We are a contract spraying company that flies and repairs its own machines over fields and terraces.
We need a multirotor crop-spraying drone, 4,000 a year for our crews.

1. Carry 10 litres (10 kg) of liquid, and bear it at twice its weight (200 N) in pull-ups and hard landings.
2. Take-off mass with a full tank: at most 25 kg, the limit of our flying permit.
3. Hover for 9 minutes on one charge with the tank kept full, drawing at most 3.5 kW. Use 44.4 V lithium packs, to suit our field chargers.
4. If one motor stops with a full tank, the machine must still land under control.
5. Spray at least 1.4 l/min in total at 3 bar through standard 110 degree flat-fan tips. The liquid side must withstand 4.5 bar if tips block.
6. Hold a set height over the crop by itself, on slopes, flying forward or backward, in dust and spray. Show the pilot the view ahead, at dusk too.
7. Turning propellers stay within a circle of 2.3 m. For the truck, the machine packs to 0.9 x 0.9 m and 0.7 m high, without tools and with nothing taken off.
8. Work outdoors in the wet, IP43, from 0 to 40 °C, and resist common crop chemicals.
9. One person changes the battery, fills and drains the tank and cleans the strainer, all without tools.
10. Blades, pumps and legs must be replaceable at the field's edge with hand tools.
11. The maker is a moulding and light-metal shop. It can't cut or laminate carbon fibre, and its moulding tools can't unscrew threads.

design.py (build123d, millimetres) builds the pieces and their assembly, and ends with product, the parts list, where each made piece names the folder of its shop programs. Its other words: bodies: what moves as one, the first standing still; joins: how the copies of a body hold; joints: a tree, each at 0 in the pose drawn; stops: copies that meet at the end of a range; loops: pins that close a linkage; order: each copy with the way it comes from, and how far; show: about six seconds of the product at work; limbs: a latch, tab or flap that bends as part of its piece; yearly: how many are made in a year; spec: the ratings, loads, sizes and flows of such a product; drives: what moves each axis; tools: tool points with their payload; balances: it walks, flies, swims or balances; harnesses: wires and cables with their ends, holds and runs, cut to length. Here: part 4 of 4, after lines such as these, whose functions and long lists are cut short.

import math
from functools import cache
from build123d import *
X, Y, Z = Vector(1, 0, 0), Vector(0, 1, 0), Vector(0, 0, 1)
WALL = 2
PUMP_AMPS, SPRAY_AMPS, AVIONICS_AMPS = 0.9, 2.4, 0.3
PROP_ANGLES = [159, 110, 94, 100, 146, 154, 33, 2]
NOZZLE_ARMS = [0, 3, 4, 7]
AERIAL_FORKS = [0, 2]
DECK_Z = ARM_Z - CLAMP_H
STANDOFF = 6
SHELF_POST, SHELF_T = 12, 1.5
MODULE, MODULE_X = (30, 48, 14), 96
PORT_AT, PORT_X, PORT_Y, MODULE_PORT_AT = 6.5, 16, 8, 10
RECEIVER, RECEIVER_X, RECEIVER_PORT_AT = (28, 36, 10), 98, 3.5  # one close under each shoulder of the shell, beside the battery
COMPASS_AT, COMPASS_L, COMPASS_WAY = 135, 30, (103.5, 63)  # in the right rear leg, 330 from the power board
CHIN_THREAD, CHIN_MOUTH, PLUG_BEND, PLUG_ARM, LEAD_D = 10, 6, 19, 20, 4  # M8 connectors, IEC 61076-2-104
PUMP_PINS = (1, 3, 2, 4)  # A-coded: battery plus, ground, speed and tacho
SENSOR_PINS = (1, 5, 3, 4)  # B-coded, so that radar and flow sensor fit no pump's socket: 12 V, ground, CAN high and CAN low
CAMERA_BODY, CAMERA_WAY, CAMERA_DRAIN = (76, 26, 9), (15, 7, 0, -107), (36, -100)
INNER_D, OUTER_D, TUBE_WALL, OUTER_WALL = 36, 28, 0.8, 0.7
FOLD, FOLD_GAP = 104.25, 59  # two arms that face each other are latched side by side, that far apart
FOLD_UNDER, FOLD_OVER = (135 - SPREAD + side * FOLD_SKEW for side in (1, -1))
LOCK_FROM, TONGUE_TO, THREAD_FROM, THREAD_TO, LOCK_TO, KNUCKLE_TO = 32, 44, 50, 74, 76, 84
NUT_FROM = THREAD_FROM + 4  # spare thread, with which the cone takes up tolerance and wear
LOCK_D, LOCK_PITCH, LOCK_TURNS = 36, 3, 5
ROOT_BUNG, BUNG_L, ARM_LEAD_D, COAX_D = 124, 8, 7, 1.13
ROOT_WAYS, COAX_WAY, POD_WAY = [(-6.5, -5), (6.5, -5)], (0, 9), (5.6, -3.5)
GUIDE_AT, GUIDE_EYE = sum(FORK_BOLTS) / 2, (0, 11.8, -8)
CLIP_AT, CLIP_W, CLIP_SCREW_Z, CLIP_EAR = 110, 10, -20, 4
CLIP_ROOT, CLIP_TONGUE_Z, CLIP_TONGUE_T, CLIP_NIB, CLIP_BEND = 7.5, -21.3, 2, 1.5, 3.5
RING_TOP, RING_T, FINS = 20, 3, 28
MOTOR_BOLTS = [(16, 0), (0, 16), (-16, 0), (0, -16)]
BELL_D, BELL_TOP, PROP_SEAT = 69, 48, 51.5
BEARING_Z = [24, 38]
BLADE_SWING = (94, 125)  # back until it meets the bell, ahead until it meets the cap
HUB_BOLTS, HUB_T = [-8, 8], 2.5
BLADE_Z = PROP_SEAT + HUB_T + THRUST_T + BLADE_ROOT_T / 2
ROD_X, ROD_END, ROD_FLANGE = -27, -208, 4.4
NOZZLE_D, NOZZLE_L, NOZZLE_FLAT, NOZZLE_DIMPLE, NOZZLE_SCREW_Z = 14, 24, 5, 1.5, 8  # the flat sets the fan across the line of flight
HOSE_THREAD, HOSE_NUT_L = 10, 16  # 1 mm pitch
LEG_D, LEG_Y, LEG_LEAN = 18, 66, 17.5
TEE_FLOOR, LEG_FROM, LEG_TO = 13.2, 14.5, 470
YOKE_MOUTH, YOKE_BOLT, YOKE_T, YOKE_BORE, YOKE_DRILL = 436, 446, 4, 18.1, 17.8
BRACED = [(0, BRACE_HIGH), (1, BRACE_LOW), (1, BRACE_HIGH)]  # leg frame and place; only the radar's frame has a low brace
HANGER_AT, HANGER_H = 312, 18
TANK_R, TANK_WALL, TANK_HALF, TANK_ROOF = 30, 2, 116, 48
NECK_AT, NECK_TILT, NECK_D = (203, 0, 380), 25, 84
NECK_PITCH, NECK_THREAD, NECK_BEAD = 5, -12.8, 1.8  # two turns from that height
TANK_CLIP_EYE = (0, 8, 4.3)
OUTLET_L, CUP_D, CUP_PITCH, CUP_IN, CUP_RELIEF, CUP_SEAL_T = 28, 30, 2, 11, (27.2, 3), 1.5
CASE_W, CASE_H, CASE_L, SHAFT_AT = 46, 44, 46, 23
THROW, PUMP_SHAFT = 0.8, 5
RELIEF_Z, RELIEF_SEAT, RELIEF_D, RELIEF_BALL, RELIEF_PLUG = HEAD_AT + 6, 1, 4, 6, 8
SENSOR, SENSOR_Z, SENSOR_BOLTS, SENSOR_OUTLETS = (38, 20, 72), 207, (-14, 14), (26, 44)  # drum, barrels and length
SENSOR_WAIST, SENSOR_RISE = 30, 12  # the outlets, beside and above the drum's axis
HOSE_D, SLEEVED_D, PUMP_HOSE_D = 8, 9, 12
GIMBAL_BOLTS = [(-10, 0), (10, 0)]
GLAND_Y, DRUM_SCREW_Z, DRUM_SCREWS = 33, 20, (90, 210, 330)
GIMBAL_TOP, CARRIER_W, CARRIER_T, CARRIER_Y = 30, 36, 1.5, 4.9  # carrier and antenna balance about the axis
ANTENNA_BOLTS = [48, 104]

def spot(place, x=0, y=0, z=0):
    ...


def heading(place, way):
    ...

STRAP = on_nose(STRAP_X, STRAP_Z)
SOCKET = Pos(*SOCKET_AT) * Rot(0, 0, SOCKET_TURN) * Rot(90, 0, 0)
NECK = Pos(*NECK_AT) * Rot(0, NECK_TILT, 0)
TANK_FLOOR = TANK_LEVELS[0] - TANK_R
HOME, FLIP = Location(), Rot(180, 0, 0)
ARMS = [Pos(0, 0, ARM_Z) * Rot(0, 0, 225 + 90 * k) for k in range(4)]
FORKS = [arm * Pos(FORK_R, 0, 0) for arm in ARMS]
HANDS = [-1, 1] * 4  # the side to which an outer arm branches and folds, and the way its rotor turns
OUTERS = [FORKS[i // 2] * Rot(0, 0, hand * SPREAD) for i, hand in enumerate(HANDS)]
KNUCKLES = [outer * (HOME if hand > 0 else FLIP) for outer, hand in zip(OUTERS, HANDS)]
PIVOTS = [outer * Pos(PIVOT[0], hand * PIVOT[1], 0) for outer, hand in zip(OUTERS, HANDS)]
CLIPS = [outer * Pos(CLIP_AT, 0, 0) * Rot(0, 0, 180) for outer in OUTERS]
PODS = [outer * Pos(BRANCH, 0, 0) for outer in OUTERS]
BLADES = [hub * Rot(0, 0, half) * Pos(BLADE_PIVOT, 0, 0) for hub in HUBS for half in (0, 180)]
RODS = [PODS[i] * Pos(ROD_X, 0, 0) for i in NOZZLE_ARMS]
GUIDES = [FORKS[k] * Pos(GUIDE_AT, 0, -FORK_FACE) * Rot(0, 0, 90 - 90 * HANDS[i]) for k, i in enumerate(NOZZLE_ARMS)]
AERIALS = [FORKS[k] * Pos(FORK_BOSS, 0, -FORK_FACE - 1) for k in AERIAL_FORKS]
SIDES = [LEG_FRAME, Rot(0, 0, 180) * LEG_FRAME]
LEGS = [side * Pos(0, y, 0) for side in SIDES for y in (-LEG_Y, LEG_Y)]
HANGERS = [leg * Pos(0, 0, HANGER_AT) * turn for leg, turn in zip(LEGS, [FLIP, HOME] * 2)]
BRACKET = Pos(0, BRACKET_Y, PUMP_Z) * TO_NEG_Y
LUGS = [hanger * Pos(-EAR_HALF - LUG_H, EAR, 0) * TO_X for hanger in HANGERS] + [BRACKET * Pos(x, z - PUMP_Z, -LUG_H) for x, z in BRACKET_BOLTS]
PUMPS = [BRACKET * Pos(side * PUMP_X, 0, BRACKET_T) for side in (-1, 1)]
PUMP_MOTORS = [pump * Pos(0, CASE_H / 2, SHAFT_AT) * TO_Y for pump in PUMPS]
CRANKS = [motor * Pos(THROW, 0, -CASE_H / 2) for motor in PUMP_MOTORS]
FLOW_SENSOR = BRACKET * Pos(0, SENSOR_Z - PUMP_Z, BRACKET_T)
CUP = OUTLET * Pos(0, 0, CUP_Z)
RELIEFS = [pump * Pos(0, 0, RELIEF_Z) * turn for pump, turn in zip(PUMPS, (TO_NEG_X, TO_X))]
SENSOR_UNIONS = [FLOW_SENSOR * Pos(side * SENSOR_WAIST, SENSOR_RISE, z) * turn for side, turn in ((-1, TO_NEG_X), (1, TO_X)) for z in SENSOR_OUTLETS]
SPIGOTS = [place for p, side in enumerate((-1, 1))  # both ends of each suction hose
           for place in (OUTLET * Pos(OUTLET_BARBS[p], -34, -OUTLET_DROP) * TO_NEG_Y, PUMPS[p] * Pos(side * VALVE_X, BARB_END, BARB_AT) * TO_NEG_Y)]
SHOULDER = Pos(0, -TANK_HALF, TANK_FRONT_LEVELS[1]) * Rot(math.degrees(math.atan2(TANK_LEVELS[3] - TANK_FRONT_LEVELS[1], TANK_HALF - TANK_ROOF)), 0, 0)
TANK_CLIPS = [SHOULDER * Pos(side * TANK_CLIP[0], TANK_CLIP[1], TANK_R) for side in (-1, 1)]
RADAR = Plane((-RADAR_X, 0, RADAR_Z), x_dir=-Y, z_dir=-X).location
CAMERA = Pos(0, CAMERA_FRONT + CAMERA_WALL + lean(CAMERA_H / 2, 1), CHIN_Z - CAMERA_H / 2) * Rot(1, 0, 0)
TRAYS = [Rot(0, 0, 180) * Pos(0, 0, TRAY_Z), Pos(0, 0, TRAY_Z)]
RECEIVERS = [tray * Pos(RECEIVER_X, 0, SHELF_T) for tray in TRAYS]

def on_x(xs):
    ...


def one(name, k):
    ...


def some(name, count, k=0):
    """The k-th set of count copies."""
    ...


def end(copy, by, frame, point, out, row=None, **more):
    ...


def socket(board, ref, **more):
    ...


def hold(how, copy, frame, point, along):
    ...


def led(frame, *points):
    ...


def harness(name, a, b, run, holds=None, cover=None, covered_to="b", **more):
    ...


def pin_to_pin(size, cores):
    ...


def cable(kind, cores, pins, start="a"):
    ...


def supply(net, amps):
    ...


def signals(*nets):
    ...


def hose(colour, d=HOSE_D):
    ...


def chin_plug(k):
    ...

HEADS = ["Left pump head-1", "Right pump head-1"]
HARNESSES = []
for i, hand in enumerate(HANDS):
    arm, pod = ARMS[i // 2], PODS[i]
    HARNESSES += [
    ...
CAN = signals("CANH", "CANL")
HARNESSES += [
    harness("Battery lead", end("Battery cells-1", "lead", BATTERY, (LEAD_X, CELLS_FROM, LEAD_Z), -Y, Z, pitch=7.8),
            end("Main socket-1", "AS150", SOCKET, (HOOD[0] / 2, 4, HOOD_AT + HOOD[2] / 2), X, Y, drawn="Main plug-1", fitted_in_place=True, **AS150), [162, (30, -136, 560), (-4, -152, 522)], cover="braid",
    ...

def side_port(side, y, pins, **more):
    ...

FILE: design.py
HARNESSES += [
    harness("Radio link lead", side_port(-1, -PORT_Y, 6), end("Radio link-1", "JST GH 6", HOME, (MODULE[0] / 2 - MODULE_X, 0, DECK_Z + MODULE_PORT_AT), X, Y), [56, (-52, -6, 503), (-66, -2, 490)],
            after="Flight controller-1", wires=pin_to_pin("AWG28", [*supply("RADIO", 0.4), *signals("TX>RX", "RX>TX", "VIDEO", "GND")])),
    *[harness(f"Satellite receiver lead {k + 1}", side_port(side, -side * PORT_Y, 4), end(one("Satellite receiver", k), "JST GH 4", RECEIVERS[k], (0, -RECEIVER[1] / 2, RECEIVER_PORT_AT), -Y, -X * side, after="@top plate"),
              [85, *led(TRAYS[k], (50, -14, 0), (70, -28, 1), (90, -34, 4))], after="Flight controller-1", wires=pin_to_pin("AWG28", [*supply("+5V", 0.08), *CAN])) for k, side in enumerate((-1, 1))],
    harness("Compass lead", end("Compass-1", "lead", LEGS[1], (0, 0, COMPASS_AT + COMPASS_L), Z, X, pitch=1), side_port(1, PORT_Y, 5, after="Flight controller-1"),
            [360, spot(LEGS[1], 2, -4.5, YOKE_BOLT), (*COMPASS_WAY, DECK_Z), (100, 56, 483), "tape", 90, (80, 20, 484), (58, 9, 502)],
            {"tape": {"on": "Bottom plate-1", **hold("by", "tape", HOME, (96, 38, DECK_Z + 1.2), Vector(-0.6, -0.8, 0))}}, cover="sleeve", after="@leg frame 1", wires=pin_to_pin("AWG28", [*supply("+5V", 0.03), *CAN]))]

for n, (k, y, way) in enumerate(zip(AERIAL_FORKS, (-16, 16), ([120, (-62, -26, 499), (-53, -45, 503)], [215, (-60, 26, 499), (-30, 36, 510), (25, 38, 510)]))):
    HARNESSES.append(harness(f"Aerial lead {n + 1}", end("Radio link-1", "U.FL", HOME, (6 - MODULE_X, y, DECK_Z + MODULE[2] + 1), Z, exit=X, keyed="either socket will do"), end(one("Aerial", n), "lead", AERIALS[n], (0, 0, 7), Z),
                             [*way, "root", 244, "fork", 45, spot(FORKS[k], 4, 0, 4)],
                             {"root": hold("by", one("Root bung", k), ARMS[k], (ROOT_BUNG + BUNG_L / 2, *COAX_WAY), X), "fork": {"on": one("Fork", k), **hold("by", "glue", FORKS[k], (-12, 0, 14.3), X)}},
                             after=f"@arm set {k + 1}", cables=[{"kind": "coax", "d": 1.13, "from": "a", "to": "b"}]))

# Leads that are plugged into the chin
for p, side in enumerate((-1, 1)):
    HARNESSES.append(harness(f"Pump cable {p + 1}", end(one("Pump motor", p), "lead", PUMPS[p], (0, CASE_H / 2 + 32, 8), Y), chin_plug(p),
                             [100, (side * 44, -160, 361), (side * 56, -132, 364), "clip", 75, (side * 69, -76, 386), (side * 70, -80, 405)], {"clip": hold("by", one("Cable clip", p), TANK_CLIPS[p], TANK_CLIP_EYE, Y)},
                             after=one("Chin plug", p), cables=cable("4x0.25 cable", [*supply("VBAT", PUMP_AMPS), *signals(f"SPEED{p + 1}", f"TACHO{p + 1}")], PUMP_PINS)))
HARNESSES += [
    harness("Camera lead", end("Camera with lamps-1", "lead", CAMERA, (0, 5, CAMERA_BODY[1] / 2), Z, X, pitch=1.2), socket("Pump board-1", "J6"), [70, (0, -107.5, 445), (-2, -107, 462), (-10, -106, 468)],
            after="Pump board-1", wires=pin_to_pin("AWG26", [*supply("CAMERA", 0.7), *signals("LAMP", "VIDEO", "GND")])),
    harness("Flow sensor cable", end("Flow sensor-1", "lead", FLOW_SENSOR, (20, 0, 8), X), chin_plug(3),
            [100, (44, -160, 224), "tape", 210, (58, -148, 344), (80, -108, 372), (84, -70, 398)],
            {"tape": {"on": "Pump bracket-1", **hold("by", "tape", BRACKET, (50, 0, -LEAD_D / 2), Y)}}, after="Sensor plug-2", cables=cable("4x0.14 cable", [*supply("+12V", 0.05), *CAN], SENSOR_PINS)),
    {"name": "Radar cable", "after": "Radar motor-1",
     "ends": {"a": end("Radar motor-1", "solder", RADAR, (20, 0, 5), X, Y, pitch=1.2), "strip": hold("by", "strip", RADAR, (0, GLAND_Y, 14), -Z), "b": {**chin_plug(2), "after": "Sensor plug-1"}},
     "holds": {"gland": hold("by", "Radar gland-1", RADAR, (0, GLAND_Y, -4), -Z), **{name: {**hold("tie", "Leg-4", LEGS[3], (0, -11, z), Z), "after": "@radar"} for name, z in (("low", 275), ("high", 375))}},
     "runs": [["a", 90, *led(RADAR, (35, 3, 7), (38, 18, 17), (24, 32, 24), (8, 34, 24)), "strip"],
              ["strip", 18, "gland", 140, (-180, -8, 210), (-160, -40, 228), "low",
               105, spot(LEGS[3], 0, -14.6, HANGER_AT), "high", 105, (-110, -55, 405), "b"]],
     "wires": [[net, f"a.{k}", f"strip.{k}", f"0.14 mm2 {colour}", amps] for k, (net, colour, amps) in enumerate([*supply("+12V", 0.85), *CAN], 1)],
     "cables": cable("4x0.14 cable", [*supply("+12V", 0.85), *CAN], SENSOR_PINS, "strip")},
    harness("Sending coil lead", end("Radar motor-1", "solder", RADAR, (-20, 0, 5), -X, Y, pitch=1), end("Power coil-1", "lead", RADAR * Rot(0, 0, 20), (-26, 0, 9.5), -X, Y, pitch=1),
            [36, *led(RADAR, (-33, -1, 5.5), (-36, -9, 8))], after="Power coil-1", wires=pin_to_pin("AWG28", [*supply("+12V", 0.6), *CAN])),
    harness("Receiving coil lead", end("Power coil-2", "lead", RADAR, (0, -23.5, 18), Z, X, pitch=1), end("Radar antenna-1", "solder", RADAR, (0, CARRIER_Y - 12, 46), -Y, X, pitch=1),
            [45, spot(RADAR, 0, -21, 42)], after="Radar antenna-1", wires=pin_to_pin("AWG28", [*supply("+12V", 0.5), *CAN]))]

# Hoses: tank > pumps, and flow sensor > nozzles
for p, side in enumerate((-1, 1)):
    HARNESSES.append(harness(f"Suction hose {p + 1}", end("Tank outlet-1", "fitting", SPIGOTS[2 * p], (0, 0, 0), Z), end(HEADS[p], "fitting", SPIGOTS[2 * p + 1], (0, 0, 0), Z),
                             [245, (side * 20, -120, 162), (side * 46, -190, 166), (side * 50, -226, 208)], cables=[hose("black", d=PUMP_HOSE_D)]))

for k, i in enumerate(NOZZLE_ARMS):
    side, ahead = (-1, 1, 1, -1)[k], k < 2
    leg, beside = (3, 0, 0, 3)[k], (LEG_D + SLEEVED_D) / 2
    x, y, z = (0, -side * beside, 385) if ahead else (-beside * math.cos(0.6), -side * beside * math.sin(0.6), 372)
    holds = {"leg": hold("tie", one("Leg", leg), LEGS[leg], (x, y, z), Z), "guide": hold("by", one("Hose guide", k), GUIDES[k], GUIDE_EYE, X * HANDS[i]),
             "rod": hold("tie", one("Nozzle rod", k), RODS[k], (3.5, 0, -125), -Z)}
    if ahead:
        rise = [290, (side * 88, -190, 216), (side * 138, -138, 228), (side * 152, -104, 282), (side * 130, -104, 340)]
        onward = [278, (side * 122, -108, 450), spot(ARMS[k], 250, 10 * HANDS[i], -48)]
    else:
        rise = [250, (side * 80, -180, 224), (side * 114, -156, 262), (side * 116, -140, 330)]
        onward = [340, (side * 95, -35, 432), (side * 88, 50, 436), spot(ARMS[k], 170, 0, -42), "arm", 115]
        holds["arm"] = hold("tie", one("Inner tube", k), ARMS[k], (240, 0, -(INNER_D + SLEEVED_D) / 2), X)
    HARNESSES.append({
        "name": f"Nozzle hose {k + 1}", "holds": holds,
        "ends": {"a": end("Flow sensor-1", "fitting", SENSOR_UNIONS[side + 1 + ahead], (0, 0, HOSE_NUT_L), Z), "b": end(one("Nozzle body", k), "fitting", RODS[k], (0, 0, ROD_END + NOZZLE_L + HOSE_NUT_L), Z)},
        "runs": [["a", *rise, "leg"], {"via": ["leg", *onward, "guide", 482, *led(RODS[k], (-250, 0, -62), (-60, 0, -72)), "rod"], "cover": "sleeve"}, ["rod", 44, "b"]],
        "cables": [hose("white")]})


# ---------------------------------------------------------------- order of assembly


def put(copies, way=None, travel=30, frame=HOME, **more):
    step = {"put": [copies] if isinstance(copies, str) else copies, **more}
    return step if way is None else {**step, "from": heading(frame, way), "travel": travel}


def group(name, *steps):
    return {"group": name, "steps": list(steps)}


def blades(i):
    return some("Propeller blade CCW" if HANDS[i] > 0 else "Propeller blade CW", 2, i // 2)


def ring_screws(i):
    counts = [2 if k in NOZZLE_ARMS else 4 for k in range(8)]
    return [one("Ring screw, thread lock", sum(counts[:i]) + j) for j in range(counts[i])]


def motor(i):
    return [one("Motor base", i), one("Motor stator", i), *some("Motor bearing", 2, i)]


def nozzle(k):
    return [one(name, k) for name in ("Nozzle body", "Drip valve cap", "Spray cap")]


def outer_arm_steps(i):
    arm = OUTERS[i]
    return group(
        f"outer arm {i + 1}",
        put(one("Outer tube", i)), put(one("Knuckle", i), -X, 45, arm), put(one("Knuckle pin", i), Y, 40, arm), put(one("Lock sleeve", i), X, 360, arm),
        put(one("Arm clip", i), X, 290, arm), put(one("Clip screw", i), -Y, 15, CLIPS[i]), put(one("Pod bung", i), X, 15, arm),
        put(one("Motor pod", i), X, 50, arm), put(one("Pod bolt", i), Z, 45), put(one("Pod nut", i), -Z, 10), put(one("Pod lens", i), X, 10, arm),
        group(f"drive {i + 1}",
              put(one("Motor ring", i)), put([*motor(i), one("Motor bell", i)], Z), put(some("Motor screw, thread lock", 4, i), -Z),
              put(one("Phase grommet", i), -Z), put(one("Thermal pad", i), -Z), put(one("Drive board", i), -Z), put(some("Drive screw, thread lock", 2, i), -Z), put(one("Pod O-ring", i), -Z)),
        put(f"@drive {i + 1}", Z, 40), put(ring_screws(i), -Z, 35))


def arm_set_steps(k):
    steps = [put(one("Inner tube", k)), put(one("Arm boot", k), -X, 60, ARMS[k]), put(one("Fork", k), X, 40, ARMS[k]),
             put(one("Fork plate", 2 * k), Z, 10), put(some("Plate screw, thread lock", 3, k), Z, 15), put(one("Fork plate", 2 * k + 1), -Z, 10), put(some("Fork bolt", 2, k), Z, 60),
             put(one("Hose guide", k), -Z, 15), put(some("Fork nut", 2, k), -Z, 20)]
    for i in (2 * k, 2 * k + 1):
        steps += [outer_arm_steps(i), put(f"@outer arm {i + 1}", X, 50, OUTERS[i]), put(some("Thrust washer", 2, i), Y, 20, KNUCKLES[i]),
                  put(one("Pivot bolt", i), Z, 60), put(one("Pivot nut", i), -Z, 15)]
    if k in AERIAL_FORKS:
        steps.append(put(one("Aerial", AERIAL_FORKS.index(k)), -Z, 15))
    steps.append(put(one("Root bung", k), -X, 40, ARMS[k]))
    return [group(f"arm set {k + 1}", *steps), put(f"@arm set {k + 1}", Z, 40), put(one("Upper saddle", k), Z), put(some("Arm screw, thread lock", 2, k), Z, 35)]


def leg_frame_steps(s):
    side = SIDES[s]
    return [group(f"leg frame {s + 1}",
                  put(one("Skid", s)), put(one("Skid tee", 2 * s), -Y, 220, side), put(one("Skid tee", 2 * s + 1), Y, 220, side),
                  put(one("Skid sleeve", 2 * s), -Y, 115), put(one("Skid sleeve", 2 * s + 1), Y, 115), put(some("Leg", 2, s), Z, 60, side),
                  put([one("Leg bolt", 6 * s + j) for j in (0, 1, 3, 4)], X, 40, side), put([one("Leg nut", 6 * s + j) for j in (0, 1, 3, 4)], -X, 15, side),
                  *[step for b, (frame, _) in enumerate(BRACED) if frame == s for step in (put(one("Leg brace", b), Z, 390, side), put(some("Brace screw", 2, b), X, 15, side))],
                  put(some("Tank hanger", 2, s), Z, 175, side), *([] if s else [put("Compass-1", Z, LEG_TO - COMPASS_AT + 5, side)])),
            put(f"@leg frame {s + 1}", -Z, 45, side),
            put([one("Leg bolt", 6 * s + j) for j in (2, 5)], X, 40, side), put([one("Leg nut", 6 * s + j) for j in (2, 5)], -X, 15, side)]


def pump_steps(p):
    return [group(f"pump {p + 1}",
                  put(one("Crankcase", p)), put(one("Shaft bearing", p), Z, 45), put(one("Pump yoke", p), Y, 50),
                  group(f"pump drive {p + 1}", put([one("Pump motor", p), one("Pump motor shaft", p)]),
                        group(f"crank {p + 1}", put(one("Eccentric", p)), put(one("Eccentric bearing", p), -Z, 10), put(one("Eccentric circlip", p), -Z, 5)),
                        put(f"@crank {p + 1}", -Z, 25), put(one("Eccentric screw, thread lock", p), X, 10, CRANKS[p])),
                  put(f"@pump drive {p + 1}", Z), put(some("Pump motor screw", 2, p), Z, 35), put(some("Pump motor nut", 2, p), -Z, 10),
                  put(one("Diaphragm", p), -Y, 10), put(one("Diaphragm washer", p), -Y, 10), put(one("Diaphragm screw", p), -Y, 15),
                  group(f"valves {p + 1}", put(one("Valve plate", p)), put(one("Umbrella valve", 2 * p), Y, 15), put(one("Umbrella valve", 2 * p + 1), -Y, 10)),
                  put(f"@valves {p + 1}", -Y, 15), put(one("Head gasket", p), -Y, 10), put(HEADS[p], -Y, 10), put(some("Head screw", 4, p), -Y),
                  *[put(one(f"Relief {name}", p), Z, 30, RELIEFS[p]) for name in ("ball", "spring", "sealing ring", "plug")]),
            put(f"@pump {p + 1}", -Y, 20), put(some("Crankcase screw", 2, p), Y, 15)]


ORDER = [
    put("Bottom plate-1"), put(some("Board standoff", 4), Z, 10), put(some("Standoff screw, thread lock", 4), -Z, 10), put(some("Arm dowel", 4), Z, 10),
    put("Socket bracket-1", Z, 10), put(some("Socket bracket screw", 2), Z, 25), put(some("Socket bracket nut", 2), -Z, 10),
    put(some("Lower saddle", 4), Z, 10), put(some("Leg yoke", 2), -Z, 10), put(some("Saddle screw, thread lock", 8), -Z, 16),
    group("chin", put("Lower cover-1"), put("Air filter-1", Z, 20),
          group("camera", put("Camera housing-1"), put("Camera with lamps-1", path=[[0, 3.5, 0], [0, 0, 45]]), put("Camera gasket-1", Z, 10)),
          group("pump board", put("Pump board-1"), put(some("Chin socket", 2) + some("Sensor socket", 2), -Z, 10)),
          put("@camera", -Z, 20), put(some("Camera screw", 2), -Z, 55), put("@pump board", Z, 60), put(some("Chin socket nut", 4), -Z, 50), put(some("Pump board screw", 2), Z, 40)),
    put("@chin", -Z, 80), put(some("Cover screw", 6), Z),
    *leg_frame_steps(1),
    group("tank", put("Tank-1"), *[put(one("Tank lug", k), Z, 10, lug) for k, lug in enumerate(LUGS)], *[put(one("Lug insert", k), Z, 12, lug) for k, lug in enumerate(LUGS)],
          put("Tank outlet-1", -Z, 10), put(some("Cable clip", 2), Z, 10, SHOULDER)),
    put("@tank", X, 300), *[put(one("Hanger screw, thread lock", k), X, 25, HANGERS[k]) for k in (2, 3)],
    *leg_frame_steps(0), *[put(one("Hanger screw, thread lock", k), X, 25, HANGERS[k]) for k in (0, 1)],
    put("Power board-1", Z), put(some("Shelf post", 4), Z), put("Radio link-1", Z),
    put("Main socket-1", Z), put(some("Socket screw", 2), Z, 20, SOCKET), put(some("Socket nut", 2), -Z, 8, SOCKET),
    *[step for k in range(4) for step in arm_set_steps(k)],
    put("Controller shelf-1", Z), put(some("Shelf screw, thread lock", 4), Z), put("Damper pad-1", Z), put("Flight controller-1", Z),
    group("top plate", put("Top plate-1"), put(some("Seat nut", 4), -Z, 5), put(some("Tray standoff", 4), -Z, 10), put(some("Tray screw, thread lock", 4), Z, 10),
          put(some("Receiver tray", 2), -Z, 10), put(some("Tray nut", 4), -Z, 10), put(some("Satellite receiver", 2), Z, 15)),
    put("@top plate", Z), put(some("Clamp screw, thread lock", 8), Z, 35), put(some("Yoke screw, thread lock", 8), Z, 55),
    group("pump unit", put("Pump bracket-1"), *pump_steps(0), *pump_steps(1), put("Flow sensor-1", -Z, 30), put(some("Sensor screw, thread lock", 2), Y, 15),
          *[put(one("Sensor hose nut", k), Z, 20, union) for k, union in enumerate(SENSOR_UNIONS)]),
    put("@pump unit", -Y, 40), put(some("Bracket screw, thread lock", 3), -Y, 80), put("Pump cover-1", -Y, 90), put(some("Pump cover screw", 2), -Y, 15),
    group("radar", put("Radar base-1"), put("Radar gland-1", X, 10), put(["Radar motor-1", "Radar motor bell-1"], -X), put(some("Radar motor washer", 2), X, 5), put(some("Radar motor screw, thread lock", 2), X, 12),
          put("Power coil-1", -X), put("Power coil-2", -X), put("Antenna carrier-1", -X, 10), put(some("Carrier screw, thread lock", 2), -X, 90),
          put("Radar antenna-1", -Z, 20), put(some("Antenna screw, thread lock", 2), Z, 10), put("Radar O-ring-1", -X, 100), put("Radar drum-1", -X, 110),
          *[put(one("Drum screw, thread lock", k), X, 10, RADAR * Rot(0, 0, a)) for k, a in enumerate(DRUM_SCREWS)],
          put("Radar bracket-1", X, 20), put(some("Radar base screw, thread lock", 4), X, 12)),
    put("@radar", -X, 60), put(some("Radar bracket screw", 4), X, 12, SIDES[1]), put(some("Chin plug", 2) + some("Sensor plug", 2), -Z, 8),
    *[put(one("Hose clip", k), Z, 15, spigot) for k, spigot in enumerate(SPIGOTS)],
    group("strainer", put("Strainer cup-1"), put("Cup seal-1", Z, 15), put("Outlet strainer-1", Z, 10)), put("@strainer", -Z, 35),
    put(some("Nozzle rod", 4), -Z, 10), put(some("Rod screw, thread lock", 8), -Z, 40), *[put(nozzle(k), -Z, 45) for k in range(4)],
    *[put(one("Nozzle screw, thread lock", k), X, 10, rod) for k, rod in enumerate(RODS)], *[put(one("Nozzle hose nut", k), path=[Z * 20, heading(rod, X * -20)]) for k, rod in enumerate(RODS)],
    put("Shell gasket-1", Z, 10),
    group("shell", put("Shell-1"), put("Battery strap-1", Z, 40, STRAP), put("Strap washer-1", Z, 5, STRAP), put("Strap screw-1", Z, 15, STRAP), put("Strap nut-1", -Z, 10, STRAP)),
    put("@shell", Z, 100), put("Socket gasket-1", Z, 35, SOCKET), put(some("Seat spacer", 4), Z, 10), put("Battery seat-1", Y, 160), put(some("Seat screw, thread lock", 4), Z, 20), put("Battery catch-1", Z, 10), put(some("Catch screw, thread lock", 2), Z, 10),
    *[step for i in range(8) for step in (
        group(f"propeller {i + 1}", put(one("Hub plate", i)), put(some("Blade pin", 2, i), -Z, 15), put(some("Friction washer", 4, i)[::2], Z, 15),
              put(blades(i), Z, 20), put(some("Friction washer", 4, i)[1::2], Z, 10), put(some("Wave washer", 2, i), Z, 10), put(one("Hub cap", i), Z, 15)),
        put(f"@propeller {i + 1}", Z, 15), put(some("Hub screw, thread lock", 2, i), Z, 25))],
    group("tank cap", put("Tank cap-1"), put("Cap seal-1", -Z, 25, NECK), put("Vent valve-1", -Z, 30, NECK)), put("@tank cap", Z, 20, NECK, lead=NECK_PITCH, at=NECK_AT),
    group("battery", put("Battery sleeve-1"), put("Battery side-1", X), put("Battery side-2", -X), put("Battery cells-1", -Y, 175), put("Battery front cap-1", -Y), put("Battery grommet-1", -Y), put("Cell pad-1", Y),
          put("Battery rear cap-1", Y), put(some("End cap screw", 4), -Y, 35), put(some("End cap screw", 4, 1), Y, 35)),
    put("@battery", Y, 180), put("Main plug-1", Z, 40, SOCKET),
]

# ---------------------------------------------------------------- pieces

NYLON, HARD, ALLOY, SHEET, DIE_CAST = "PA6-GF30", "aluminium 7075-T6", "aluminium 6063-T6", "aluminium 5052-H32", "aluminium A380"
BLACK, ANODISED, ORANGE = "#1d1e21 plastic", "black anodised", "#f07a1e plastic"


def made(material, finish, *names):
    return {name: {"folder": name.lower().replace(" ", "_"), "material": material, "finish": finish} for name in names}


def standard(size, *names):
    return {name: {"bought": size, "material": "stainless steel 304", "finish": "stainless steel"} for name in names}


def unit(what, material, finish, grams, threads=(), **more):
    return {"bought": what, "material": material, "finish": finish, "grams": grams, **({"threads": list(threads)} if threads else {}), **more}


def thread(d, pitch, start, way, length, male=False):
    return {"male": male, "d": d, "pitch": pitch, "from": Vector(start), "to": Vector(start) + way * length}


def m3(points, z, way, length):
    return [thread(3, 0.5, (x, y, z), way, length) for x, y in points]


OUTRUNNER = "brushless outrunner motor 6010, 130 KV, 770 W, sensorless, on two 688 ball bearings"
PUMP_MOTOR = "flat brushless motor 40 x 32 with built-in driver, Hall sensors and active-low speed input, 48 V 30 W, 3000 rpm"
RADAR_MOTOR = "brushless gimbal motor 3510 with magnetic encoder and CAN driver, 12 V 4 W"
NOZZLE = "spray nozzle: body with a flatted 14 mm shank, hose union, diaphragm drip valve and bleed knob, quarter-turn cap, 110 degree flat fan tip size 01"
M8_SOCKET = [thread(CHIN_THREAD, 0.75, (0, 0, -WALL), Z, WALL + CHIN_MOUTH, True), thread(8, 1, (0, 0, CHIN_MOUTH), -Z, 7)]
M8_PLUG = [thread(8, 1, (0, 0, CHIN_MOUTH), -Z, 6.5, True)]
PIECES = {
    **made(HARD, ANODISED, "Bottom plate", "Leg", "Skid"),
    **made("aluminium 6061-T6", ANODISED, "Top plate", "Fork plate", "Hub plate", "Lower saddle", "Upper saddle"),
    **made(ALLOY, ANODISED, "Battery seat"),
    **made(ALLOY, "#232f4a anodised", "Battery sleeve"),
    **made(SHEET, ANODISED, "Controller shelf", "Receiver tray", "Socket bracket", "Pump bracket", "Radar bracket", "Antenna carrier"),
    **made(DIE_CAST, "black paint", "Leg yoke", "Radar base", "Hub cap", "Camera housing"),
    **made(DIE_CAST, "#c4202c paint", "Motor ring"),
    **made(NYLON, BLACK, "Fork", "Knuckle", "Lock sleeve", "Arm clip", "Hose guide", "Motor pod", "Nozzle rod", "Skid tee", "Leg brace", "Tank hanger", "Crankcase"),
    **made(NYLON, "#2b2f38 plastic", "Propeller blade CW", "Propeller blade CCW"),
    **made("ASA", "#f3f3f5 plastic", "Shell", "Lower cover"),
    **made("ASA", BLACK, "Pump cover"),
    **made("PBT-GF30", "#96968e plastic", "Radar drum"),
    **made("PC-ABS V0", BLACK, "Battery front cap", "Battery rear cap", "Battery side"),
    **made("PC", "#d8d2c8 plastic", "Pod lens"),
    **made("HDPE", "#ecdc9e plastic", "Tank"),
    **made("HDPE", BLACK, "Tank lug", "Tank outlet", "Cable clip"),
    **made("PP", BLACK, "Tank cap", "Strainer cup"),
    **made("PP-GF30", BLACK, "Valve plate", "Left pump head", "Right pump head"),
    **made("acetal (POM)", "white plastic", "Pump yoke"),
    **made("brass C360", "brass", "Eccentric"),
    **made("stainless steel 304", "stainless steel", "Blade pin", "Relief spring"),
    **made("stainless spring steel 301", "stainless steel", "Battery catch"),
    **made("rubber EPDM", "black rubber", "Arm boot", "Phase grommet", "Root bung", "Pod bung", "Socket gasket"),
    **made("rubber EPDM", "#5c1d18 rubber", "Skid sleeve"),
    **made("rubber FKM", "black rubber", "Diaphragm", "Head gasket", "Cap seal", "Cup seal"),
    **made("silicone", "grey rubber", "Thermal pad"),
    **made("foam", "dark grey foam", "Air filter", "Damper pad", "Shell gasket", "Camera gasket", "Cell pad"),
    **made("FR4", "green", "Drive board", "Power board", "Pump board"),
    # The thread lock is a dry nylon patch, which does not crack the plastics near it.
    **standard("ISO7380 M3x6", "Shelf screw, thread lock", "Drive screw, thread lock", "Carrier screw, thread lock", "Antenna screw, thread lock", "Drum screw, thread lock",
               "Standoff screw, thread lock", "Tray screw, thread lock", "Catch screw, thread lock"),
    **standard("ISO7380 M3x8", "Motor screw, thread lock", "Sensor screw, thread lock", "Radar base screw, thread lock", "Radar motor screw, thread lock"),
    **standard("ISO7380 M3x10", "Socket screw", "Socket bracket screw", "Seat screw, thread lock", "Strap screw"),
    **standard("ISO7380 M3x12", "Saddle screw, thread lock", "Pump motor screw"),
    **standard("ISO7380 M3x20", "Hub screw, thread lock"),
    **standard("ISO7380 M3x30", "Ring screw, thread lock"),
    **standard("ISO7380 M3x35", "Rod screw, thread lock", "Leg bolt"),
    **standard("ISO4762 M3x8", "Plate screw, thread lock"),
    **standard("ISO4762 M3x30", "Clamp screw, thread lock", "Arm screw, thread lock"),
    **standard("ISO4762 M3x40", "Pod bolt"),
    **standard("ISO4762 M3x50", "Yoke screw, thread lock"),
    **standard("ISO4762 M3x55", "Fork bolt"),
    **standard("ISO7380 M4x12", "Bracket screw, thread lock"),
    **standard("ISO7380 M4x18", "Hanger screw, thread lock"),
    **standard("ISO7380 M5x55", "Pivot bolt"),
    **standard("TAPPING 2.9x9.5", "Pump board screw", "Cover screw", "Camera screw", "End cap screw", "Clip screw", "Crankcase screw", "Diaphragm screw", "Pump cover screw", "Radar bracket screw"),
    **standard("TAPPING 2.9x13", "Brace screw"),
    **standard("TAPPING 2.9x25", "Head screw"),
    **standard("ISO10511 M3", "Socket nut", "Socket bracket nut", "Tray nut", "Strap nut", "Fork nut", "Pod nut", "Leg nut", "Pump motor nut"),
    **standard("ISO7040 M5", "Pivot nut"),
    **standard("ISO4026 M3x4", "Eccentric screw, thread lock"),
    **standard("ISO4026 M3x6", "Nozzle screw, thread lock"),
    **standard("DIN137 M5", "Wave washer"),
    **standard("ISO7089 M3", "Strap washer"),
    **standard("ISO2338 4x6", "Arm dowel"),
    **standard("BALL 6", "Relief ball"),
    **standard("CLINCH M3", "Seat nut"),
    **dict.fromkeys(["Board standoff", "Tray standoff"], unit("male-female hexagon standoff M3 x 6 + 6, 5.5 across flats, brass", "brass", "brass", 1.41,
                                                              [thread(3, 0.5, (0, 0, -0.75), -Z, 5.25, True), *m3([(0, 0)], STANDOFF, -Z, 4.5)])),
    **dict.fromkeys(["Nozzle hose nut", "Sensor hose nut"], unit("union nut M10x1 for 8 x 6 hose", "PP", BLACK, 0.7, [thread(HOSE_THREAD, 1, (0, 0, 0), Z, 6)])),
    "Inner tube": unit("roll-wrapped carbon fibre tube 36 x 0.8, 266 long, cut and drilled to drawing by its supplier", "carbon fibre", BLACK, 38),
    "Outer tube": unit("roll-wrapped carbon fibre tube 28 x 0.7, 334.6 long, cut and drilled to drawing by its supplier", "carbon fibre", BLACK, 32),
    "Seat spacer": unit("round spacer sleeve 3.2 x 8 x 4, aluminium", "aluminium 6061-T6", "aluminium", 0.46),
    "Hose clip": unit("single-ear hose clip 11 to 13, stainless", "stainless steel 304", "stainless steel", 1.2),
    "Knuckle pin": unit("slotted spring pin ISO 8752 3 x 32, stainless", "stainless steel 420", "stainless steel", 1.1),
    "Relief plug": unit("screw plug DIN908 M8x1, stainless A4, hexagon socket 4", "stainless steel 316", "stainless steel", 5.1, [thread(RELIEF_PLUG, 1, (0, 0, 0), -Z, 8, True)]),
    "Relief sealing ring": unit("sealing ring DIN 7603 8 x 11.5 x 1.5, PTFE", "PTFE", "white plastic", 0.2),
    "Shaft bearing": {"bought": "BEARING 685"},
    "Lug insert": {"bought": "INSERT M4x8"},
    "Radar motor washer": {"bought": "NYLON M3"},  # seals the screw's hole
    "Thrust washer": {"bought": "NYLON M5"},
    "Friction washer": {"bought": "NYLON M5"},
    "Eccentric bearing": {"bought": "BEARING 6800"},
    "Eccentric circlip": unit("shaft circlip DIN 471 10 x 1, groove 9.6 x 1.1", "spring steel", "blackened spring steel", 0.43, flexible=True),
    "Pod O-ring": {"bought": "ORING 68.6x1.5"},
    "Radar O-ring": {"bought": "ORING 101.8x1.5"},
    "Diaphragm washer": unit("large washer 3.2 x 12 x 0.8, A4", "stainless steel 316", "stainless steel", 0.7),
    "Shelf post": unit("hexagon standoff M3 x 12, female-female, 5.5 across flats, brass", "brass", "brass", 2.11, m3([(0, 0)], 0, Z, SHELF_POST)),
    "Chin socket": unit("sealed M8 board socket, 4 pins, A-coded, rear mount, 60 V 3 A, IP67", "brass", "nickel", 5, M8_SOCKET),
    "Sensor socket": unit("sealed M8 board socket, 5 pins, B-coded, rear mount, 30 V 3 A, IP67", "brass", "nickel", 5, M8_SOCKET),
    "Chin socket nut": unit("panel nut M10x0.75, 12 across flats", "brass", "nickel", 1, [thread(CHIN_THREAD, 0.75, (0, 0, 0), Z, 2.5)]),
    "Chin plug": unit("moulded angled M8 plug, 4 pins, A-coded, 60 V 3 A, IP67", "PA6", BLACK, 6, M8_PLUG),
    "Sensor plug": unit("moulded angled M8 plug, 5 pins, B-coded, 30 V 3 A, IP67", "PA6", BLACK, 6, M8_PLUG),
    "Battery grommet": unit("rubber sleeve grommet, 21 mm hole, 15 mm cable, 2.4 mm panel", "rubber EPDM", "black rubber", 2),
    "Radar gland": unit("nylon cable gland M8x1.25, IP68, for 4 mm cable", "PA6", BLACK, 2, [thread(8, 1.25, (0, 0, 0), -Z, 5, True)]),
    **dict.fromkeys(["Umbrella valve", "Vent valve"], unit("umbrella check valve 9 mm, FKM", "rubber FKM", "black rubber", 0.15)),
    "Outlet strainer": unit("cylindrical strainer 27 x 25, 50 mesh stainless in a rubber frame", "rubber FKM", "black rubber", 4),
    "Motor base": unit(OUTRUNNER, "aluminium 7075", ANODISED, 38, m3(MOTOR_BOLTS, RING_TOP, Z, 6.5)),
    "Motor stator": unit(OUTRUNNER, "copper on silicon steel", "copper", 125),
    "Motor bearing": unit(OUTRUNNER, "bearing steel", "steel", 4),
    "Motor bell": unit(OUTRUNNER, "aluminium and steel", ANODISED, 84, m3(on_x(HUB_BOLTS), PROP_SEAT, -Z, 6)),
    "Pump motor": unit(PUMP_MOTOR, "aluminium and copper", ANODISED, 65),
    "Pump motor shaft": unit(PUMP_MOTOR, "steel", "steel", 30),
    "Radar motor": unit(RADAR_MOTOR, "aluminium and copper", ANODISED, 42, m3(GIMBAL_BOLTS, 3, Z, 7)),
    "Radar motor bell": unit(RADAR_MOTOR, "aluminium and steel", ANODISED, 28, m3(GIMBAL_BOLTS, GIMBAL_TOP, -Z, 4.6)),
    "Power coil": unit("half of an inductive coupler 52 x 40 x 5 with its driver, rectifier and CAN bridge, 12 V 8 W", "ferrite and copper", "copper", 14),
    "Radar antenna": unit("24 GHz radar sensor module, 12 V 6 W", "aluminium and laminate", "green", 55, [thread(3, 0.5, (0, CARRIER_Y, z), -Y, 8) for z in ANTENNA_BOLTS]),
    "Nozzle body": unit(NOZZLE, "PA6", BLACK, 16, [thread(HOSE_THREAD, 1, (0, 0, NOZZLE_L), Z, HOSE_NUT_L - 12, True)]),
    "Drip valve cap": unit(NOZZLE, "PA6", ORANGE, 9),
    "Spray cap": unit(NOZZLE, "PA6", ORANGE, 7),
    "Flow sensor": unit("twin flow and pressure sensor, 0.2 to 2 l/min, 6 bar, CAN, 12 V 0.5 W", "PP", BLACK, 90,
                        [*m3(on_x(SENSOR_BOLTS), 0, Z, 8), *[thread(HOSE_THREAD, 1, (side * SENSOR_WAIST, SENSOR_RISE, z), X * side, HOSE_NUT_L - 12, True) for side in (-1, 1) for z in SENSOR_OUTLETS]]),
    "Aerial": unit("2.4 GHz dipole aerial with M6 stud and coax lead", "TPU", BLACK, 12, [thread(6, 1, (0, 0, 0), Z, 7, True)]),
    "Flight controller": unit("cased flight controller with twin IMU, barometers and supply inputs, 5 V 3 W", "aluminium", "grey anodised", 60),
    "Radio link": unit("2.4 GHz control and video radio module, 12 V 5 W", "aluminium", ANODISED, 35),
    "Satellite receiver": unit("GNSS receiver with patch aerial, CAN, 5 V 0.4 W", "ABS", BLACK, 18),
    "Compass": unit("three-axis compass with CAN, potted in a rubber plug for 16.4 mm tube, 5 V 0.15 W", "rubber EPDM", "black rubber", 7),
    "Camera with lamps": unit("FPV camera module, 123 degrees, with two LED lamps, 12 V 8 W", "aluminium and glass", "#55585e paint", 45),
    "Battery cells": unit("lithium polymer battery 12S, 44.4 V 12 Ah 533 Wh, 20 C, padded, with protection board and thermistor", "lithium polymer", "aluminium", 3480),
    "Battery strap": unit("hook-and-loop strap 30 x 150 with eyelet", "fabric", "black fabric", 7),
    "Main socket": unit("AS150 panel socket, two poles, anti-spark, 150 A", "PA6", BLACK, 20),
    "Main plug": unit("AS150 plug, two poles, with right-angle hood, 150 A", "PA6", "#f2cf1c plastic", 24),
}
for piece, threads in {
    "Knuckle": [thread(LOCK_D, LOCK_PITCH, (THREAD_TO, 0, 0), -X, THREAD_TO - THREAD_FROM, True)],
    "Lock sleeve": [thread(LOCK_D, LOCK_PITCH, (NUT_FROM, 0, 0), X, LOCK_TO - NUT_FROM)],
    "Strainer cup": [thread(CUP_D, CUP_PITCH, (0, 0, CUP_IN), -Z, CUP_IN - CUP_RELIEF[1], True)],
    "Tank outlet": [thread(CUP_D, CUP_PITCH, (0, 0, -OUTLET_L), Z, CUP_IN)],
}.items():
    PIECES[piece]["threads"] = threads
PIECES["Battery catch"]["flexible"] = True

# ---------------------------------------------------------------- bodies, joints and drives

BODIES, JOINTS, STOPS, DRIVES, LOOPS, LIMBS = {"frame": ["Bottom plate-1"]}, [], [], [], [], []
UNLOCKED = 360 * LOCK_TURNS
RUN_OFF = 360 * (CLIP_AT - CLIP_W / 2 - LOCK_TO) / LOCK_PITCH


def stowed(i):
    """The rotor turned across its arm, with both blades folded back along it and a little away from the facing arm."""
    along = heading(OUTERS[i], X)
    turn = (math.degrees(math.atan2(along.Y, along.X)) + 78 - PROP_ANGLES[i]) % 360
    return {f"rotor {i + 1}": round(turn, 1), f"blade {2 * i + 1}": 90, f"blade {2 * i + 2}": -90}

for i, hand in enumerate(HANDS):
    arm, rotor = f"arm {i + 1}", f"rotor {i + 1}"
    BODIES[arm] = [one(name, i) for name in ("Outer tube", "Knuckle", "Knuckle pin", "Pod bung", "Arm clip", "Clip screw", "Motor pod", "Pod bolt", "Pod nut", "Pod lens", "Motor ring", "Pod O-ring", "Phase grommet", "Thermal pad", "Drive board")]
    BODIES[arm] += [*motor(i), *some("Motor screw, thread lock", 4, i), *some("Drive screw, thread lock", 2, i), *ring_screws(i)]
    if i in NOZZLE_ARMS:
        BODIES[arm] += [*[one(name, i // 2) for name in ("Nozzle rod", "Nozzle hose nut", "Nozzle screw, thread lock")], *some("Rod screw, thread lock", 2, i // 2), *nozzle(i // 2)]
    BODIES[f"lock {i + 1}"] = [one("Lock sleeve", i)]
    BODIES[rotor] = [one("Motor bell", i), one("Hub plate", i), one("Hub cap", i), *some("Hub screw, thread lock", 2, i), *some("Blade pin", 2, i), *some("Friction washer", 4, i), *some("Wave washer", 2, i)]
    JOINTS += [
        {"name": f"fold {i + 1}", "type": "hinge", "on": "frame", "moves": arm, "at": PIVOTS[i].position, "axis": Z * hand, "range": [0, FOLD],
         "after": {f"lock {i + 1}": UNLOCKED, **stowed(i), **stowed((i + hand) % 8)}, "holds_by": [one("Thrust washer", 2 * i), one("Knuckle", i)]},
        {"name": f"lock {i + 1}", "type": "screw", "on": arm, "moves": f"lock {i + 1}", "at": spot(OUTERS[i], TONGUE_TO), "axis": heading(OUTERS[i], X), "pitch": LOCK_PITCH, "range": [0, RUN_OFF], "comes_out": True},
        {"name": rotor, "type": "hinge", "on": arm, "moves": rotor, "at": spot(PODS[i], z=BEARING_Z[1]), "axis": Z}]
    for j, name in enumerate(blades(i), 2 * i):
        BODIES[f"blade {j + 1}"] = [name]
        JOINTS.append({"name": f"blade {j + 1}", "type": "hinge", "on": rotor, "moves": f"blade {j + 1}", "at": spot(BLADES[j], z=BLADE_Z), "axis": Z, "range": sorted([-hand * BLADE_SWING[0], hand * BLADE_SWING[1]]),
                       "holds_by": [one("Friction washer", 2 * j + 1), name]})
    STOPS.append({"joint": f"fold {i + 1}", "at": 0, "between": [one("Knuckle", i), one("Fork", i // 2)]})
    STOPS.append({"joint": f"fold {i + 1}", "at": FOLD, "between": [one("Motor pod", i), one("Inner tube", (i // 2 + hand) % 4)]})
    STOPS.append({"joint": f"lock {i + 1}", "at": RUN_OFF, "between": [one("Lock sleeve", i), one("Arm clip", i)]})
    LIMBS.append({"name": f"catch {i + 1}", "of": one("Arm clip", i), "box": [[-CLIP_W, CLIP_ROOT + 0.5, -28], [CLIP_W, 45, CLIP_TONGUE_Z + CLIP_NIB + 0.5]],
                  "at": spot(CLIPS[i], 0, CLIP_ROOT + 0.5, CLIP_TONGUE_Z - CLIP_TONGUE_T / 2), "axis": heading(CLIPS[i], -X), "range": [0, CLIP_BEND]})
    DRIVES.append({"joint": rotor, "by": [one("Motor stator", i), one("Motor bell", i)], "rated": 0.9, "peak": 1.3, "speed": 5100 * 6})

for p in range(2):
    shaft, yoke = f"pump {p + 1}", f"pump stroke {p + 1}"
    BODIES[shaft] = [one(name, p) for name in ("Pump motor shaft", "Eccentric", "Eccentric screw, thread lock", "Eccentric bearing", "Eccentric circlip")]
    BODIES[yoke] = [one(name, p) for name in ("Pump yoke", "Diaphragm washer", "Diaphragm screw")]
    JOINTS += [{"name": shaft, "type": "hinge", "on": "frame", "moves": shaft, "at": spot(PUMP_MOTORS[p], z=3), "axis": Z},
               {"name": yoke, "type": "slide", "on": "frame", "moves": yoke, "at": spot(PUMPS[p], z=SHAFT_AT), "axis": -Y, "range": [-THROW, THROW]}]
    LOOPS.append({"between": [yoke, shaft], "type": "slot", "at": CRANKS[p].position, "axis": Z, "along": X})
    DRIVES.append({"joint": shaft, "by": [one("Pump motor", p), one("Pump motor shaft", p)], "rated": 0.095, "peak": 0.2, "speed": 3000 * 6})

BODIES["radar"] = ["Radar motor bell-1", "Power coil-2", "Antenna carrier-1", "Radar antenna-1", *some("Carrier screw, thread lock", 2), *some("Antenna screw, thread lock", 2)]
JOINTS.append({"name": "radar", "type": "hinge", "on": "frame", "moves": "radar", "at": spot(RADAR, z=18), "axis": -X})
DRIVES.append({"joint": "radar", "by": ["Radar motor-1", "Radar motor bell-1"], "rated": 0.04, "peak": 0.1, "speed": 900 * 6})

BODIES["strainer"] = ["Strainer cup-1", "Cup seal-1", "Outlet strainer-1"]
JOINTS.append({"name": "strainer", "type": "screw", "on": "frame", "moves": "strainer", "at": spot(CUP, z=CUP_IN / 2), "axis": -Z, "pitch": CUP_PITCH, "range": [0, 5400], "comes_out": True,
               "holds_by": ["Cup seal-1", "Tank outlet-1"]})

BODIES["cap"] = ["Tank cap-1", "Cap seal-1", "Vent valve-1"]
JOINTS.append({"name": "cap", "type": "screw", "on": "frame", "moves": "cap", "at": spot(NECK, z=-8), "axis": heading(NECK, Z), "pitch": NECK_PITCH, "range": [0, 1260], "comes_out": True,
               "holds_by": ["Cap seal-1", "Tank-1"]})

JOINS = [
    *[[name, "Bottom plate-1", "press"] for name in some("Arm dowel", 4)],
    *[[name, "Top plate-1", "press"] for name in some("Seat nut", 4)],
    ["Radio link-1", "Bottom plate-1", "glue"],  # heat-conducting tape: the plate is its heat sink
    *[[one("Satellite receiver", k), one("Receiver tray", k), "glue"] for k in range(2)],
    ["Compass-1", "Leg-2", "press"],
    *[[name, "Pump board-1", "solder"] for name in some("Chin socket", 2) + some("Sensor socket", 2)],
    ["Socket gasket-1", "Main socket-1", "press"],
    *[[name, "Battery sleeve-1", "glue"] for name in some("Battery side", 2)],
    ["Camera gasket-1", "Camera housing-1", "glue"], ["Cell pad-1", "Battery cells-1", "glue"],  # self-adhesive
    ["Battery catch-1", "Battery rear cap-1", "snap"],
    ["Damper pad-1", "Controller shelf-1", "glue"], ["Flight controller-1", "Damper pad-1", "glue"],  # the pad is self-adhesive
    ["Air filter-1", "Lower cover-1", "press"], ["Camera with lamps-1", "Camera housing-1", "glue"],
    ["Battery strap-1", "Battery front cap-1", "tie"],  # it closes on itself by hook and loop
    ["Main plug-1", "Main socket-1", "press"],  # held by its sprung contacts and pulled by hand
    ["Power coil-1", "Radar motor-1", "glue"], ["Power coil-2", "Radar motor bell-1", "glue"],
    *[[name, "Strainer cup-1", "press"] for name in ("Outlet strainer-1", "Cup seal-1")],
    *[[one("Hose clip", k), HEADS[k // 2] if k % 2 else "Tank outlet-1", "crimp"] for k in range(4)],
    ["Cap seal-1", "Tank cap-1", "press"],
    *[[one("Phase grommet", i), one("Motor ring", i), "press"] for i in range(8)],
    *[[one("Skid sleeve", k), one("Skid", k // 2), "press"] for k in range(4)],
    *[[one("Thermal pad", i), one("Motor ring", i), "glue"] for i in range(8)],  # tacky, and squeezed by the board
    *[[one(name, k), one("Inner tube", k), how] for k in range(4) for name, how in (("Fork", "glue"), ("Arm boot", "press"), ("Root bung", "press"))],
    *[[one(name, i), one("Outer tube", i), how] for i in range(8) for name, how in (("Knuckle", "glue"), ("Motor pod", "glue"), ("Arm clip", "clamp"), ("Pod bung", "press"))],
    *[[one("Knuckle pin", i), one("Knuckle", i), "press"] for i in range(8)],
    *[[one("Pod lens", i), one("Motor pod", i), "glue"] for i in range(8)],
    *[[one("Blade pin", j), one("Hub plate", j // 2), "press"] for j in range(16)],
    *[[one("Tank hanger", k), one("Leg", k), "clamp"] for k in range(4)],
    *[[one("Leg brace", b), leg, "clamp"] for b, (frame, _) in enumerate(BRACED) for leg in some("Leg", 2, frame)],
    *[[name, "Tank-1", "weld"] for name in some("Tank lug", 7) + some("Cable clip", 2) + ["Tank outlet-1"]],
    *[[one("Lug insert", k), one("Tank lug", k), "press"] for k in range(7)],  # knurled and melted in
    *[[one("Eccentric bearing", p), one("Eccentric", p), "press"] for p in range(2)],
    *[[one("Shaft bearing", p), one("Crankcase", p), "press"] for p in range(2)],
]


def running(turns, pump_turns):
    return {**{f"rotor {i + 1}": 360 * turns * hand for i, hand in enumerate(HANDS)}, "radar": 180 * turns, "pump 1": 360 * pump_turns, "pump 2": 360 * pump_turns}


def folding(turns):
    """After the flight: the rotors stop across their arms, blades are folded back and locks opened, and the arms fold and latch in pairs."""
    rest = {name: angle for i in range(8) for name, angle in stowed(i).items()}
    return [{"move": {f"rotor {i + 1}": 360 * turns * hand + rest[f"rotor {i + 1}"] - 360 * (hand < 0) for i, hand in enumerate(HANDS)}, "seconds": 0.6},
            {"move": {**{name: angle for name, angle in rest.items() if "blade" in name}, **{f"lock {i + 1}": UNLOCKED for i in range(8)}}, "seconds": 0.7},
            {"move": {**{f"fold {i + 1}": FOLD_UNDER for i in range(1, 8, 2)}, **{limb["name"]: CLIP_BEND for limb in LIMBS}}, "seconds": 0.8},
            {"move": {f"fold {i + 1}": FOLD_OVER for i in range(0, 8, 2)}, "seconds": 0.8},
            {"move": {limb["name"]: 0 for limb in LIMBS}, "seconds": 0.1}]


product = {
    "name": "Agricultural spraying octocopter drone, 10 litres",
    "yearly": 4000,
    "pieces": PIECES, "bodies": BODIES, "joins": JOINS, "joints": JOINTS, "stops": STOPS, "loops": LOOPS, "limbs": LIMBS, "drives": DRIVES,
    "tools": [{"on": "Tank-1", "at": [0, 0, TANK_FLOOR + TANK_WALL], "payload_kg": 10}],
    "balances": True,  # it flies
    "harnesses": HARNESSES,
    "order": ORDER,
    "show": [{"move": running(1, 0), "seconds": 0.8}, {"move": running(6, 4), "seconds": 3.3, "steady": True}, *folding(6)],
    "spec": {"grams": 13800, "volts": 44.4, "watts": 3500, "run_hours": 0.15, "ip": 43, "use": "outdoor, wet", "celsius": [0, 40],
             "loads": [{"on": "Motor bell-1", "newtons": 50, "way": Z, "at": spot(PODS[0], z=PROP_SEAT)}, {"on": "Tank-1", "newtons": 200, "way": -Z, "at": [0, 0, TANK_FLOOR + TANK_WALL]}, {"in": HEADS[0], "bar": 4.5}],
             "flows": [{"of": "water", "bar": 3, "in": spot(RODS[0], z=ROD_END + NOZZLE_L + 11), "out": spot(RODS[0], z=ROD_END - 57), "bore": 1}]},
}
